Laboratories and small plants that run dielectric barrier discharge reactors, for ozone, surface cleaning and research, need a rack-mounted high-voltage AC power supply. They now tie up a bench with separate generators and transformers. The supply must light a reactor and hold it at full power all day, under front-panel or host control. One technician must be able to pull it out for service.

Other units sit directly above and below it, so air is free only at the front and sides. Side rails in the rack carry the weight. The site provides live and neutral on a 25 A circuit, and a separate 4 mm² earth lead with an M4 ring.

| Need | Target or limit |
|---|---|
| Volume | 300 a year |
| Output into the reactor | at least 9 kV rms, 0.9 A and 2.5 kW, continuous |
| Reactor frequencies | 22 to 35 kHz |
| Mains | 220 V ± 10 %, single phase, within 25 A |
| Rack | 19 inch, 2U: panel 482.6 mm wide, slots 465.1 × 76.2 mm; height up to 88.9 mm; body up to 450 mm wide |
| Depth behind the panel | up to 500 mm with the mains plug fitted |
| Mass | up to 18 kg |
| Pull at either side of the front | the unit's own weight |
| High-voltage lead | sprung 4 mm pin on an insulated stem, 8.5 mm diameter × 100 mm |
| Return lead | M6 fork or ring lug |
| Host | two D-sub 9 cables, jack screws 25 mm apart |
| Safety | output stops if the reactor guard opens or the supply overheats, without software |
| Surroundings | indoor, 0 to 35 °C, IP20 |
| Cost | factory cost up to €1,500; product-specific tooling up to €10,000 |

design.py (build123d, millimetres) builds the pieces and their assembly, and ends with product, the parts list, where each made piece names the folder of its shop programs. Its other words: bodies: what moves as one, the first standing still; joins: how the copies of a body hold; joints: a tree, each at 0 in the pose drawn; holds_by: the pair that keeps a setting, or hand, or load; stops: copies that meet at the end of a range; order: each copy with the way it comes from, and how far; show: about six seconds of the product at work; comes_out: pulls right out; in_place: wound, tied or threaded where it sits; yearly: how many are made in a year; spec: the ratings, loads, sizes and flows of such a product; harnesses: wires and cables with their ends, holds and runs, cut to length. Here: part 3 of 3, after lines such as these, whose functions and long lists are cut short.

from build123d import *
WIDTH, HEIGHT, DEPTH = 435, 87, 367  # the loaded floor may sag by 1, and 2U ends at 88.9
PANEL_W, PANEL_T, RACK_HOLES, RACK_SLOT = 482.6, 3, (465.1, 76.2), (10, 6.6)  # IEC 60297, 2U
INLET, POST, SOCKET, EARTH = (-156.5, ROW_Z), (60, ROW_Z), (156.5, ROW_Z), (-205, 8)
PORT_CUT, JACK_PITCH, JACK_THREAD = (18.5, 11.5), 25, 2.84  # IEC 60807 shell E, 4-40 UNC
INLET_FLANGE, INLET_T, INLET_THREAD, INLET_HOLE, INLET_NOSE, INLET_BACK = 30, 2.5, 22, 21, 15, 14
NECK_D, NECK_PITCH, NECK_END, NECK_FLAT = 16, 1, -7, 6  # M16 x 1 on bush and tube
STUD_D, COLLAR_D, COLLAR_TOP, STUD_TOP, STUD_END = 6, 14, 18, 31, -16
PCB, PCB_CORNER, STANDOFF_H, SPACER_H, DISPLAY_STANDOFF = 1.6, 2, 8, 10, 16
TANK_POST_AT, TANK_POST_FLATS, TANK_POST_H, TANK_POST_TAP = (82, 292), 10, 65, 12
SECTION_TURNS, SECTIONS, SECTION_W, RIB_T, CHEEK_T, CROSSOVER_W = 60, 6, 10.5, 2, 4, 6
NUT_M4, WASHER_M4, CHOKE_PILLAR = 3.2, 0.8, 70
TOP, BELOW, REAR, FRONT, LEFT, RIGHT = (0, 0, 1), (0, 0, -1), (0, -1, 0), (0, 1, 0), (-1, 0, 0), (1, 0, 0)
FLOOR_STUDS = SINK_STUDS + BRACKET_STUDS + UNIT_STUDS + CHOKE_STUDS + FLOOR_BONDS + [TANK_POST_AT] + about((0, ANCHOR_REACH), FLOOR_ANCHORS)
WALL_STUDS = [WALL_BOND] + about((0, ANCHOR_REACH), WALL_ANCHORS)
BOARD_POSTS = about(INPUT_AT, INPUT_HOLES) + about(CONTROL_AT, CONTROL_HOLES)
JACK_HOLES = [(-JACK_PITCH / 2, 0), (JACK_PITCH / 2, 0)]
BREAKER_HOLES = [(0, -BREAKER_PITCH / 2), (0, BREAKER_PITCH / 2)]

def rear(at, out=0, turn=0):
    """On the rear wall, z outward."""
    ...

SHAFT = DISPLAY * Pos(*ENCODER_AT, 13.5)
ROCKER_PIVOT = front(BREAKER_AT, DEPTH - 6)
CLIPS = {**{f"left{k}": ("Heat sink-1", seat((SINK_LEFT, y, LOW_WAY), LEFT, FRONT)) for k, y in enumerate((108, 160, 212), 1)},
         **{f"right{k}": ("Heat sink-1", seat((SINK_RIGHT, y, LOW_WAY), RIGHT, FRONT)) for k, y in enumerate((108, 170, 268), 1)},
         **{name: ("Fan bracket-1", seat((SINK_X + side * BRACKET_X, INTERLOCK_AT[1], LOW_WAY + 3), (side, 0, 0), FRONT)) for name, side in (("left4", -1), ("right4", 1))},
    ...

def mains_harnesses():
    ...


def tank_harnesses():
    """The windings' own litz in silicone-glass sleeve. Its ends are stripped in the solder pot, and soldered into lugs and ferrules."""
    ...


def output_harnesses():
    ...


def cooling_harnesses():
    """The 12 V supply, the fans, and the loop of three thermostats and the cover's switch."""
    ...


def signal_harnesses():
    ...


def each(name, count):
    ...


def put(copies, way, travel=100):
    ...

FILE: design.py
def tucked(copies, way):
    """Comes down clear of the rear wall's lip, and then goes home from one side."""
    return {"put": copies, "path": [Vector(way) * 15, (0, 10, 0), (0, 0, 100)]}


def clips(on):
    """The steps that stick the cable clips on a piece."""
    return [tucked([f"Cable clip-{k}"], Plane(place).z_dir) for k, (carrier, place) in enumerate(CLIPS.values(), 1) if carrier == on]


def sections(k):
    return each("Secondary winding", k * SECTIONS)[-SECTIONS:]


def wound(*copies):
    return {"put": copies, "in_place": "wound"}


def leg_coil(k):
    return [group(f"secondary {k}", f"Secondary bobbin-{k}", wound(*sections(k)), wound(f"Coil wrap-{k}")),
            group(f"leg {k}", f"Primary bobbin-{k}", wound(f"Primary winding-{k}"), wound(f"Coil screen-{k}"),
                  put(each("Primary lead", 2 * k)[-2:] + [f"Screen lead-{k}"], LEFT), put(f"@secondary {k}", RIGHT))]


def group(name, first, *steps):
    return {"group": name, "steps": [{"put": [first]}, *steps]}


STEEL, G10, WHITE, YELLOW = "galvanised steel DX51D", "G10 laminate", "#dcdadc paint", "#c49a3c plastic"
MADE = {
    "Pan": (STEEL, WHITE), "Cover": (STEEL, "#a3c6b6 paint"), "Front panel": ("aluminium 5052-H32", WHITE),
    "Handle": ("stainless steel 304", "stainless steel"), "Heat sink": ("aluminium 6063-T6", "aluminium"),
    "Fan bracket": (STEEL, "zinc steel"), "Air guide": (STEEL, "zinc steel"),
    "Label": ("polyester film", "#96969e plastic"), "Short label": ("polyester film", "#4f7f72 plastic"),
    "Hazard label": ("polyester film", "#e6b91e plastic"), "Service label": ("polyester film", "#e6b91e plastic"), "Post plate": (G10, YELLOW), "Socket plate": (G10, YELLOW),
    "Socket tube": ("PTFE", "white plastic"), "Socket contact": ("brass C360", "nickel"), "Post stud": ("brass C360", "nickel"),
    "Post bush": ("acetal (POM)", "black plastic"), "Return knob": ("acetal (POM)", "black plastic"),
    "Input board": ("FR4", "green plastic"), "Power board": ("FR4", "green plastic"),
    "Control board": ("FR4", "green plastic"), "Display board": ("FR4", "green plastic"), "Shield": ("polyester film", "white plastic"),
    "Primary bobbin": (G10, YELLOW), "Primary winding": ("copper winding", "copper"),
    "Secondary bobbin": (G10, YELLOW), "Secondary winding": ("copper winding", "copper"),
    "Coil wrap": ("insulation winding", "white plastic"), "Coil jacket": ("cast epoxy", "#7a2e1e plastic"),
    "Core cradle": (G10, YELLOW), "Core cap": (G10, YELLOW), "Core pad": ("rubber EPDM", "black rubber"),
    "Choke winding": ("copper winding", "copper"), "Choke bar": (G10, YELLOW), "Choke wrap": ("insulation winding", "white plastic"),
    "Coil screen": ("copper winding", "copper"), "Fan baffle": ("foam", "black rubber")}
# Screws that have neither a lock nut nor a lock washer go in with thread-locking compound.
STANDARD = {
    "Flange screw": "ISO7045 M2.5x8", "Cover screw": "ISO7045 M3x6", "Board screw": "ISO7045 M3x6", "Spacer screw": "ISO7045 M3x8",
    "Display screw": "ISO7045 M3x6", "Sink screw": "ISO7045 M3x8", "Breaker screw": "ISO7045 M3x8", "IGBT screw": "ISO7045 M3x10",
    "Interlock screw": "ISO7045 M3x20", "Fan screw": "ISO7045 M4x35", "Handle screw": "ISO7045 M4x12", "Earth screw": "ISO7045 M4x8",
    "Rectifier screw": "ISO7045 M4x14", "Choke screw": "ISO7045 M4x14", "Core screw": "ISO7045 M4x40", "Flange nut": "ISO4032 M2.5",
    "Floor nut": "ISO10511 M4", "Fan nut": "ISO10511 M4", "Interlock nut": "ISO10511 M3", "Earth nut": "ISO4032 M4",
    "Panel screw": "ISO7045 M4x8", "Panel nut": "CLINCH M4", "Cover pin": "STUD M4x8",
    "Choke washer": "ISO7089 M4", "Dome nut": "DIN1587 M4", "Choke nut": "ISO4032 M4", "Post nut": "ISO4035 M6",
    "Wall stud": "STUD M4x12", "Anchor nut": "ISO10511 M4", "Tank screw": "ISO7045 M4x12",
    "Panel stud": "STUD M4x12", "Floor stud": "STUD M4x12", "Knob insert": "INSERT M6x12", "Cover nut": "CLINCH M3",
    "Earth screw nut": "CLINCH M4", "Board standoff": "STANDOFF M3x8", "Display standoff": "STANDOFF M3x16", "Core standoff": "STANDOFF M4x20"}


def unit(name, finish, grams, *threads, **more):
    """A bought unit; threads are (male, diameter, pitch, place, from z, to z)."""
    return {"bought": name, "finish": finish, "grams": grams, **more,
            "threads": [{"male": male, "d": d, "pitch": pitch, "from": [*at, a], "to": [*at, b]} for male, d, pitch, at, a, b in threads]}


PLUG, BREAKER = "circular mains plug, 4 poles, 250 V 25 A, with cable clamp", "rocker circuit breaker switch, 2 poles, 250 V 25 A"
FEMALE, MALE, ENCODER = "D-sub 9 socket connector, solder cups", "D-sub 9 pin connector, solder cups", "rotary encoder 11 mm with detents and push switch"
AXIS = (0, 0)
FLOOR_FIXINGS = each("Floor stud", len(FLOOR_STUDS)) + each("Board standoff", len(BOARD_POSTS)) + each("Core standoff", 4)

product = {
    "name": "DBD plasma high-voltage power supply, 10 kV 3 kW",
    "yearly": 300,
    "pieces": {
        **{name: {"folder": name.lower().replace(" ", "_"), "material": material, "finish": finish} for name, (material, finish) in MADE.items()},
        **{name: {"bought": size} for name, size in STANDARD.items()},
        "Mains inlet": unit("circular mains inlet connector, 4 poles, 250 V 25 A, square flange", "#55524e paint", 30, (True, INLET_THREAD, 1, AXIS, 4, INLET_NOSE)),
        "Plug ring": unit(PLUG, "#77726e paint", 15, (False, INLET_THREAD, 1, AXIS, 7, INLET_NOSE)),
        "Mains plug": unit(PLUG, "#2e2c2b paint", 50),
        "Digital port shell": unit(FEMALE, "nickel", 4, *[(False, JACK_THREAD, 0.635, at, 0, -4) for at in JACK_HOLES]),
        "Digital port": unit(FEMALE, "black plastic", 3),
        "Analog port shell": unit(MALE, "nickel", 4, *[(False, JACK_THREAD, 0.635, at, 0, -4) for at in JACK_HOLES]),
        "Analog port": unit(MALE, "#1f4f8f plastic", 3),
        "Jack screw": unit("D-sub jack screw 4-40 x 5", "nickel", 1, (True, JACK_THREAD, 0.635, AXIS, 0, -5)),
        "Neck nut": unit("polyamide lock nut M16 x 1", "white plastic", 1, (False, NECK_D, NECK_PITCH, AXIS, 0, 5), material="PA6"),
        "Earth washer": unit("toothed lock washer DIN 6798 A 4.3", "zinc steel", 0.2),
        "Handle washer": unit("toothed lock washer DIN 6798 A 4.3", "zinc steel", 0.2),
        "Cover washer": unit("toothed lock washer DIN 6798 A 3.2", "zinc steel", 0.1),
        "IGBT washer": unit("conical spring washer 3.2 x 6", "zinc steel", 0.1),
        "Rectifier washer": unit("conical spring washer 4.3 x 8", "zinc steel", 0.2),
        "Contact washer": unit("conical spring washer 4.3 x 8", "zinc steel", 0.2),
        "Earth lug": unit("ring terminal M4, 4 mm2", "tin", 1.5, material="copper"),
        "Coil lug": unit("ring terminal M4, 0.5 to 1.5 mm2", "tin", 1, material="copper"),
        "Socket lug": unit("ring terminal M4, 0.5 to 1.5 mm2", "tin", 1, material="copper"),

        "Tank lug": unit("ring terminal M4, 4 to 6 mm2", "tin", 1.5, material="copper"),
        "Post lug": unit("ring terminal M6, 4 mm2", "tin", 2, material="copper"),
        "Tank post": unit("standoff insulator M4 x 60, brass inserts, 1.5 kV", "red plastic", 12, (False, 4, 0.7, AXIS, 0, TANK_POST_TAP),
                          (False, 4, 0.7, AXIS, TANK_POST_H, TANK_POST_H - TANK_POST_TAP)),
        "Thermistor": unit("NTC thermistor 10k in an M3 ring lug", "tin", 1),
        "Thermostat": unit("bimetal thermostat in an insulating case 20 x 8 x 4, opens at 95 C", "white plastic", 3),
        "Cable clip": unit("cable tie mount 14 x 14, heat-stabilised nylon, 125 C", "white plastic", 0.5, material="PA6"),
        "Tie anchor": unit("cable tie anchor for an M4 stud, nylon V0", "white plastic", 1, material="PA6 V0"),
        "Ribbon clip": unit("flat cable clip for 14 ways", "white plastic", 0.5, material="PA6"),
        "Ribbon stand": unit("upright flat cable clip for 14 ways, on a base 14 x 14", "white plastic", 1, material="PA6"),
        "Return sensor": unit("current transformer 1:100, 10 to 200 kHz, window 9", "black plastic", 20),
        "Fan": unit("fan 80 x 80 x 25, 12 V 6 W", "black plastic", 90),
        "Interlock switch": unit("microswitch 28 x 16 x 10, roller lever, 5 A", "black plastic", 7),
        "Thermal pad": unit("insulating thermal pad for TO-247, 0.3 thick", "grey plastic", 0.5),
        "IGBT": unit("IGBT with diode, TO-247, 650 V 50 A", "black plastic", 6),
        "Rectifier": unit("bridge rectifier GBPC3510W, 1000 V 35 A", "black plastic", 16),
        "Spacer": unit("polyamide spacer M3 x 10, male-female", "white plastic", 0.4, (True, 3, 0.5, AXIS, 0, -6),
                       (False, 3, 0.5, AXIS, SPACER_H, SPACER_H - 7), material="PA6"),
        "Auxiliary supply": unit("encapsulated power supply module, 230 V to 12 V 2.5 A, fused", "black plastic", 130),
        "Voltage divider": unit("potted capacitive high-voltage divider 10 pF : 10 nF, 30 kV", "black plastic", 50),
        "Ferrite core": unit("ferrite UR core 102 x 76 x 32, round legs 30", "dark grey plastic", 760, material="ferrite MnZn"),
        "Output lead": unit("silicone high-voltage wire, 30 kV, 4 mm", "red rubber", 1),
        "Return lead": unit("silicone wire, 1.5 mm2", "black rubber", 0.2),
        "Screen lead": unit("silicone wire, 0.75 mm2", "green rubber", 0.1),
        "Coil link": unit("litz wire 30 x 0.1 in two glass sleeves", "white rubber", 0.1),
        "Primary lead": unit("litz wire 450 x 0.1 in a silicone-glass sleeve", "white rubber", 0.7),
        "Choke core": unit("ferrite pot core half PM 87/70, gapped", "dark grey plastic", 385, material="ferrite MnZn"),
        "Choke former": unit("coil former for PM 87/70", "black plastic", 22),
        "Choke pillar": unit("brass spacer M4 x 70, female-female", "nickel", 19, (False, 4, 0.7, AXIS, 0, 10),
                             (False, 4, 0.7, AXIS, CHOKE_PILLAR, CHOKE_PILLAR - 10), material="brass C360"),
        "Line reactor": unit("line reactor 1 mH 25 A, EI 84, flying leads", "dark grey paint", 1500),
        "Breaker": unit(BREAKER, "black plastic", 110, *[(False, 3, 0.5, at, 0, -7) for at in BREAKER_HOLES]),
        "Breaker rocker": unit(BREAKER, "red plastic", 8),
        "LCD": unit("LCD display module 16 x 2, 5 V, backlit", "#27406e plastic", 32),
        "Lamp": unit("LED 5 mm red on a spacer", "red plastic", 0.5),
        "Encoder": unit(ENCODER, "zinc steel", 4),
        "Encoder shaft": unit(ENCODER, "aluminium", 1),
        "Setting knob": unit("push-on knob 22 x 16 for a 6 mm D shaft", "black plastic", 6)},
    "bodies": {"case": [], "return knob": ["Return knob-1", "Knob insert-1"], "setting knob": ["Setting knob-1", "Encoder shaft-1"],
               "rocker": ["Breaker rocker-1"]},
    "joins": [
        *[[copy, "Pan-1", "press"] for copy in FLOOR_FIXINGS + each("Wall stud", len(WALL_STUDS)) + each("Cover nut", 8) + each("Panel nut", 10) + ["Earth screw nut-1"]],
        *[[copy, "Cover-1", "press"] for copy in each("Cover pin", 2)], ["Shield-1", "Cover-1", "glue"],
        *[[f"Cable clip-{k}", carrier, "glue"] for k, (carrier, _) in enumerate(CLIPS.values(), 1)],
        *[[copy, "Core cradle-1", "glue"] for copy in each("Ribbon clip", 2)], ["Ribbon stand-1", "Pan-1", "glue"],
        *[[f"Thermostat-{k}", carrier, "glue"] for k, carrier in enumerate(("Heat sink-1", "Choke core-2", "Coil jacket-1"), 1)],
        ["Fan baffle-1", "Fan-1", "glue"], ["Fan baffle-2", "Fan-2", "glue"],
        *[[copy, "Front panel-1", "press"] for copy in each("Display standoff", 4) + ["Panel stud-1"]],
        ["Post stud-1", "Post bush-1", "press"], ["Encoder shaft-1", "Setting knob-1", "press"],
        ["Knob insert-1", "Return knob-1", "press"],  # knurled and melted in
        *[[copy, "Pan-1", "glue"] for copy in each("Label", 5) + ["Short label-1"]], ["Hazard label-1", "Cover-1", "glue"], ["Service label-1", "Cover-1", "glue"],
        *[[copy, "Power board-1", "solder"] for copy in each("IGBT", 4) + ["Rectifier-1"]],
        *[[copy, "Display board-1", "solder"] for copy in ("LCD-1", "Lamp-1", "Encoder-1")],
        ["Ferrite core-1", "Ferrite core-2", "glue"], ["Primary bobbin-1", "Ferrite core-1", "glue"],
        *[[f"{a}-{k}", f"{b}-{k}", "glue"] for k in (1, 2) for a, b in (("Primary winding", "Primary bobbin"), ("Coil screen", "Primary winding"),
                                                                       ("Secondary bobbin", "Primary bobbin"), ("Coil wrap", "Secondary bobbin"))],
        *[[copy, f"{other}-{k}", "glue"] for k in (1, 2) for copy in sections(k) for other in ("Secondary bobbin", "Coil wrap")],
        *[["Coil jacket-1", copy, "overmould"] for name, count in (("Primary bobbin", 2), ("Primary winding", 2), ("Coil screen", 2), ("Secondary bobbin", 2),
          ("Coil wrap", 2), ("Return lead", 1), ("Coil link", 1), ("Output lead", 1), ("Primary lead", 4), ("Screen lead", 2)) for copy in each(name, count)],
        *[["Coil jacket-1", sections(k)[end], "overmould"] for k in (1, 2) for end in (0, -1)],
        ["Core pad-1", "Core cap-1", "glue"], ["Core pad-2", "Core cap-2", "glue"], ["Core pad-3", "Choke bar-1", "glue"], ["Core pad-4", "Choke bar-1", "glue"],
        ["Choke winding-1", "Choke former-1", "glue"], ["Choke former-1", "Choke core-1", "glue"], ["Choke core-1", "Choke core-2", "glue"],
        ["Choke wrap-1", "Choke winding-1", "glue"], ["Choke core-1", "Pan-1", "glue"]],  # bedded in heat-conducting silicone
    "joints": [
        {"name": "return", "type": "screw", "on": "case", "moves": "return knob", "at": rear(POST, COLLAR_TOP).position, "axis": REAR,
         "pitch": 1, "range": [0, 360 * (STUD_TOP - COLLAR_TOP + 1)], "comes_out": True},
        {"name": "setpoint", "type": "hinge", "on": "case", "moves": "setting knob", "at": SHAFT.position, "axis": REAR,
         "holds_by": ["Encoder-1", "Encoder shaft-1"]},  # it also pushes in by 0.5 to start and stop
        {"name": "breaker", "type": "hinge", "on": "case", "moves": "rocker", "at": ROCKER_PIVOT.position, "axis": RIGHT,
         "range": [0, 20], "holds_by": ["Breaker-1", "Breaker rocker-1"]}],
    "stops": [{"joint": "return", "at": 0, "between": ["Return knob-1", "Post stud-1"]}],
    "harnesses": [*mains_harnesses(), *tank_harnesses(), *output_harnesses(), *cooling_harnesses(), *signal_harnesses()],
    "order": [
        {"put": ["Pan-1"]},
        tucked(["Earth screw nut-1"], FRONT), put(each("Panel nut", 10), REAR, 5), tucked(each("Cover nut", 8)[:4], RIGHT), tucked(each("Cover nut", 8)[4:], LEFT),
        put(each("Wall stud", len(WALL_STUDS)), LEFT), put(FLOOR_FIXINGS, BELOW), *clips("Pan-1"), put("Ribbon stand-1", TOP),
        *[tucked(each(name, 6)[k:k + 3], way) for name in ("Tie anchor", "Anchor nut") for k, way in ((0, RIGHT), (3, TOP))],
        # Earth points and rear wall
        put("Earth washer-6", REAR), put("Earth screw-1", REAR),
        put(["Digital port shell-1", "Digital port-1"], FRONT, 20), put(["Analog port shell-1", "Analog port-1"], FRONT, 20),
        put(each("Jack screw", 4), REAR),
        group("post", "Post bush-1", put("Post stud-1", REAR), put("Post plate-1", FRONT), put("Neck nut-1", FRONT), put("Post nut-1", FRONT)),
        group("socket", "Socket tube-1", put("Socket plate-1", FRONT, 120), put("Neck nut-2", FRONT, 120), put("Socket contact-1", FRONT)),
        put("@post", REAR), put("@socket", REAR, 140), put("Mains inlet-1", REAR), put(each("Flange screw", 12), REAR), put(each("Flange nut", 12), FRONT, 10),
        put("Post lug-1", FRONT, 15), put("Post nut-2", FRONT, 15),
        # Power stage and fans. The semiconductors are soldered in on a jig, then screwed down through the board.
        group("bridge", "Power board-1", put(each("IGBT", 4) + ["Rectifier-1"], BELOW)),
        group("power stage", "Heat sink-1", put(each("Thermal pad", 4) + each("Spacer", 6) + ["Air guide-1"], TOP), put(each("Sink screw", 2), TOP),
              put(["Thermistor-1", "Thermostat-1"], RIGHT), put("Sink screw-3", RIGHT), *clips("Heat sink-1"), put("@bridge", TOP),
              put(each("IGBT washer", 4) + ["Rectifier washer-1"], TOP), put(each("IGBT screw", 4) + each("Spacer screw", 6) + ["Rectifier screw-1"], TOP)),
        group("fans", "Fan bracket-1", put(each("Fan", 2), FRONT), put(each("Fan screw", 8), FRONT), put(each("Fan nut", 8), REAR, 10),
              put("Fan baffle-1", LEFT), put("Fan baffle-2", RIGHT)),
        put("@power stage", TOP), put("@fans", TOP), {"put": ["Return sensor-1"], "path": [(0, 0, 12), (0, 20, 0), (-10, 0, 0), (0, 0, 90)]},
        put(["Auxiliary supply-1", "Voltage divider-1", "Line reactor-1", "Control board-1"], TOP), {"put": ["Input board-1"], "path": [(0, 0, 20), (9, 0, 0), (0, 0, 80)]},
        put(each("Floor nut", 16), TOP), tucked(each("Floor nut", 18)[16:], TOP), put(each("Board screw", len(BOARD_POSTS)), TOP),
        *[tucked([f"Earth {name}-1"], RIGHT) for name in ("washer", "lug", "nut")], *clips("Fan bracket-1"),
        put("Interlock switch-1", TOP), put(each("Interlock screw", 2), RIGHT, 25), {"put": each("Interlock nut", 2), "path": [(-20, 0, 0), (0, 0, 50)]},
        # Transformer and choke
        *leg_coil(1), *leg_coil(2),
        group("coil", "@leg 1", put("@leg 2", FRONT), {"put": ["Coil link-1"], "in_place": "threaded"}, put("Output lead-1", REAR),
              put("Return lead-1", RIGHT), {"put": ["Coil jacket-1"], "in_place": "poured"}),
        group("transformer", "Ferrite core-1", put("@coil", RIGHT), put("Ferrite core-2", RIGHT)),
        group("cradle 1", "Core cradle-1", put(each("Ribbon clip", 2), LEFT), *clips("Core cradle-1")), group("cradle 2", "Core cradle-2", *clips("Core cradle-2")),
        *[group(f"cap {k}", f"Core cap-{k}", *clips(f"Core cap-{k}")) for k in (1, 2)],
        put("@cradle 1", TOP), put("@cradle 2", TOP), put("@transformer", TOP),
        *[{"put": [copy], "path": [(0, 6.5, 0), (0, 0, 60)]} for copy in each("Socket lug", 2) + ["Contact washer-1"]],
        {"put": ["Dome nut-1"], "path": [(0, 4.2, 0), (0, 0, 60)]},
        *[tucked([copy], TOP) for copy in ("Earth washer-3", "Coil lug-1", "Earth lug-4", "Earth nut-3")],
        *[put(copy, TOP) for copy in ("Earth washer-4", "Coil lug-2", "Coil lug-3", "Earth nut-4", "Tank post-1")],
        group("choke coil", "Choke former-1", wound("Choke winding-1"), wound("Choke wrap-1")),
        group("choke", "Choke core-1", put("@choke coil", TOP), put("Choke core-2", TOP)),
        *[put(each(name, 2), TOP) for name in ("Choke washer", "Choke nut", "Choke pillar")], put("@choke", TOP),
        put(each("Core pad", 4) + ["Thermostat-2", "Thermostat-3"], TOP),
        put("@cap 1", TOP), put("@cap 2", TOP), put("Choke bar-1", TOP), put(each("Core screw", 4) + each("Choke screw", 2), TOP),
        *[put(copy, TOP) for copy in ("Tank lug-1", "Tank lug-2", "Contact washer-2", "Tank screw-1")],
        # Front panel, cover and plug
        group("display", "Display board-1", put(["LCD-1", "Lamp-1"], FRONT), put(["Encoder-1", "Encoder shaft-1"], FRONT)),
        group("front", "Front panel-1", put(each("Display standoff", 4) + ["Panel stud-1"], FRONT), *[put(copy, REAR) for copy in ("Earth washer-5", "Earth lug-3", "Earth nut-5")],
              put(each("Handle", 2), FRONT), put(each("Handle washer", 4), REAR), put(each("Handle screw", 4), REAR),
              put("@display", REAR), put(each("Display screw", 4), REAR),
              put("Setting knob-1", FRONT), put(["Breaker-1", "Breaker rocker-1"], REAR), put(each("Breaker screw", 2), FRONT)),
        put("@front", FRONT), put(each("Panel screw", 10), FRONT), *[put(f"Earth {name}-2", TOP) for name in ("washer", "lug", "nut")],
        group("cover", "Cover-1", put("Cover pin-1", LEFT), put("Cover pin-2", RIGHT), put("Shield-1", BELOW)),
        put("@cover", TOP), *[put(each(name, 8)[k:k + 4], way) for name in ("Cover washer", "Cover screw") for k, way in ((0, LEFT), (4, RIGHT))],
        group("knob", "Return knob-1", put("Knob insert-1", FRONT)), put("@knob", REAR),
        put(each("Label", 5) + ["Short label-1"], REAR), put(["Hazard label-1", "Service label-1"], TOP), put(["Mains plug-1", "Plug ring-1"], REAR)],
    "show": [{"move": {"return": 1440}, "seconds": 1.5}, {"move": {"return": 0}, "seconds": 1.5}, {"move": {"breaker": 20}, "seconds": 0.5},
             {"move": {"setpoint": 270}, "seconds": 1.5}, {"light": True, "seconds": 1}],
    # The watts are those drawn from the mains, at a power factor of about 0.72.
    "spec": {"volts": 220, "watts": 3300, "ip": 20, "range_c": [0, 35], "size": [PANEL_W, None, HEIGHT], "grams": 16000,
             "loads": [{"on": "Handle-1", "newtons": 160, "way": FRONT}, {"on": "Handle-2", "newtons": 160, "way": FRONT}],
             "mates": [["Front panel-1", "rack 19"], ["Post stud-1", "M6"], ["Socket contact-1", "sprung 4 mm pin on an insulated stem 8.5 x 100"],
                       ["Digital port shell-1", "D-sub 9"], ["Analog port shell-1", "D-sub 9"]]},
}
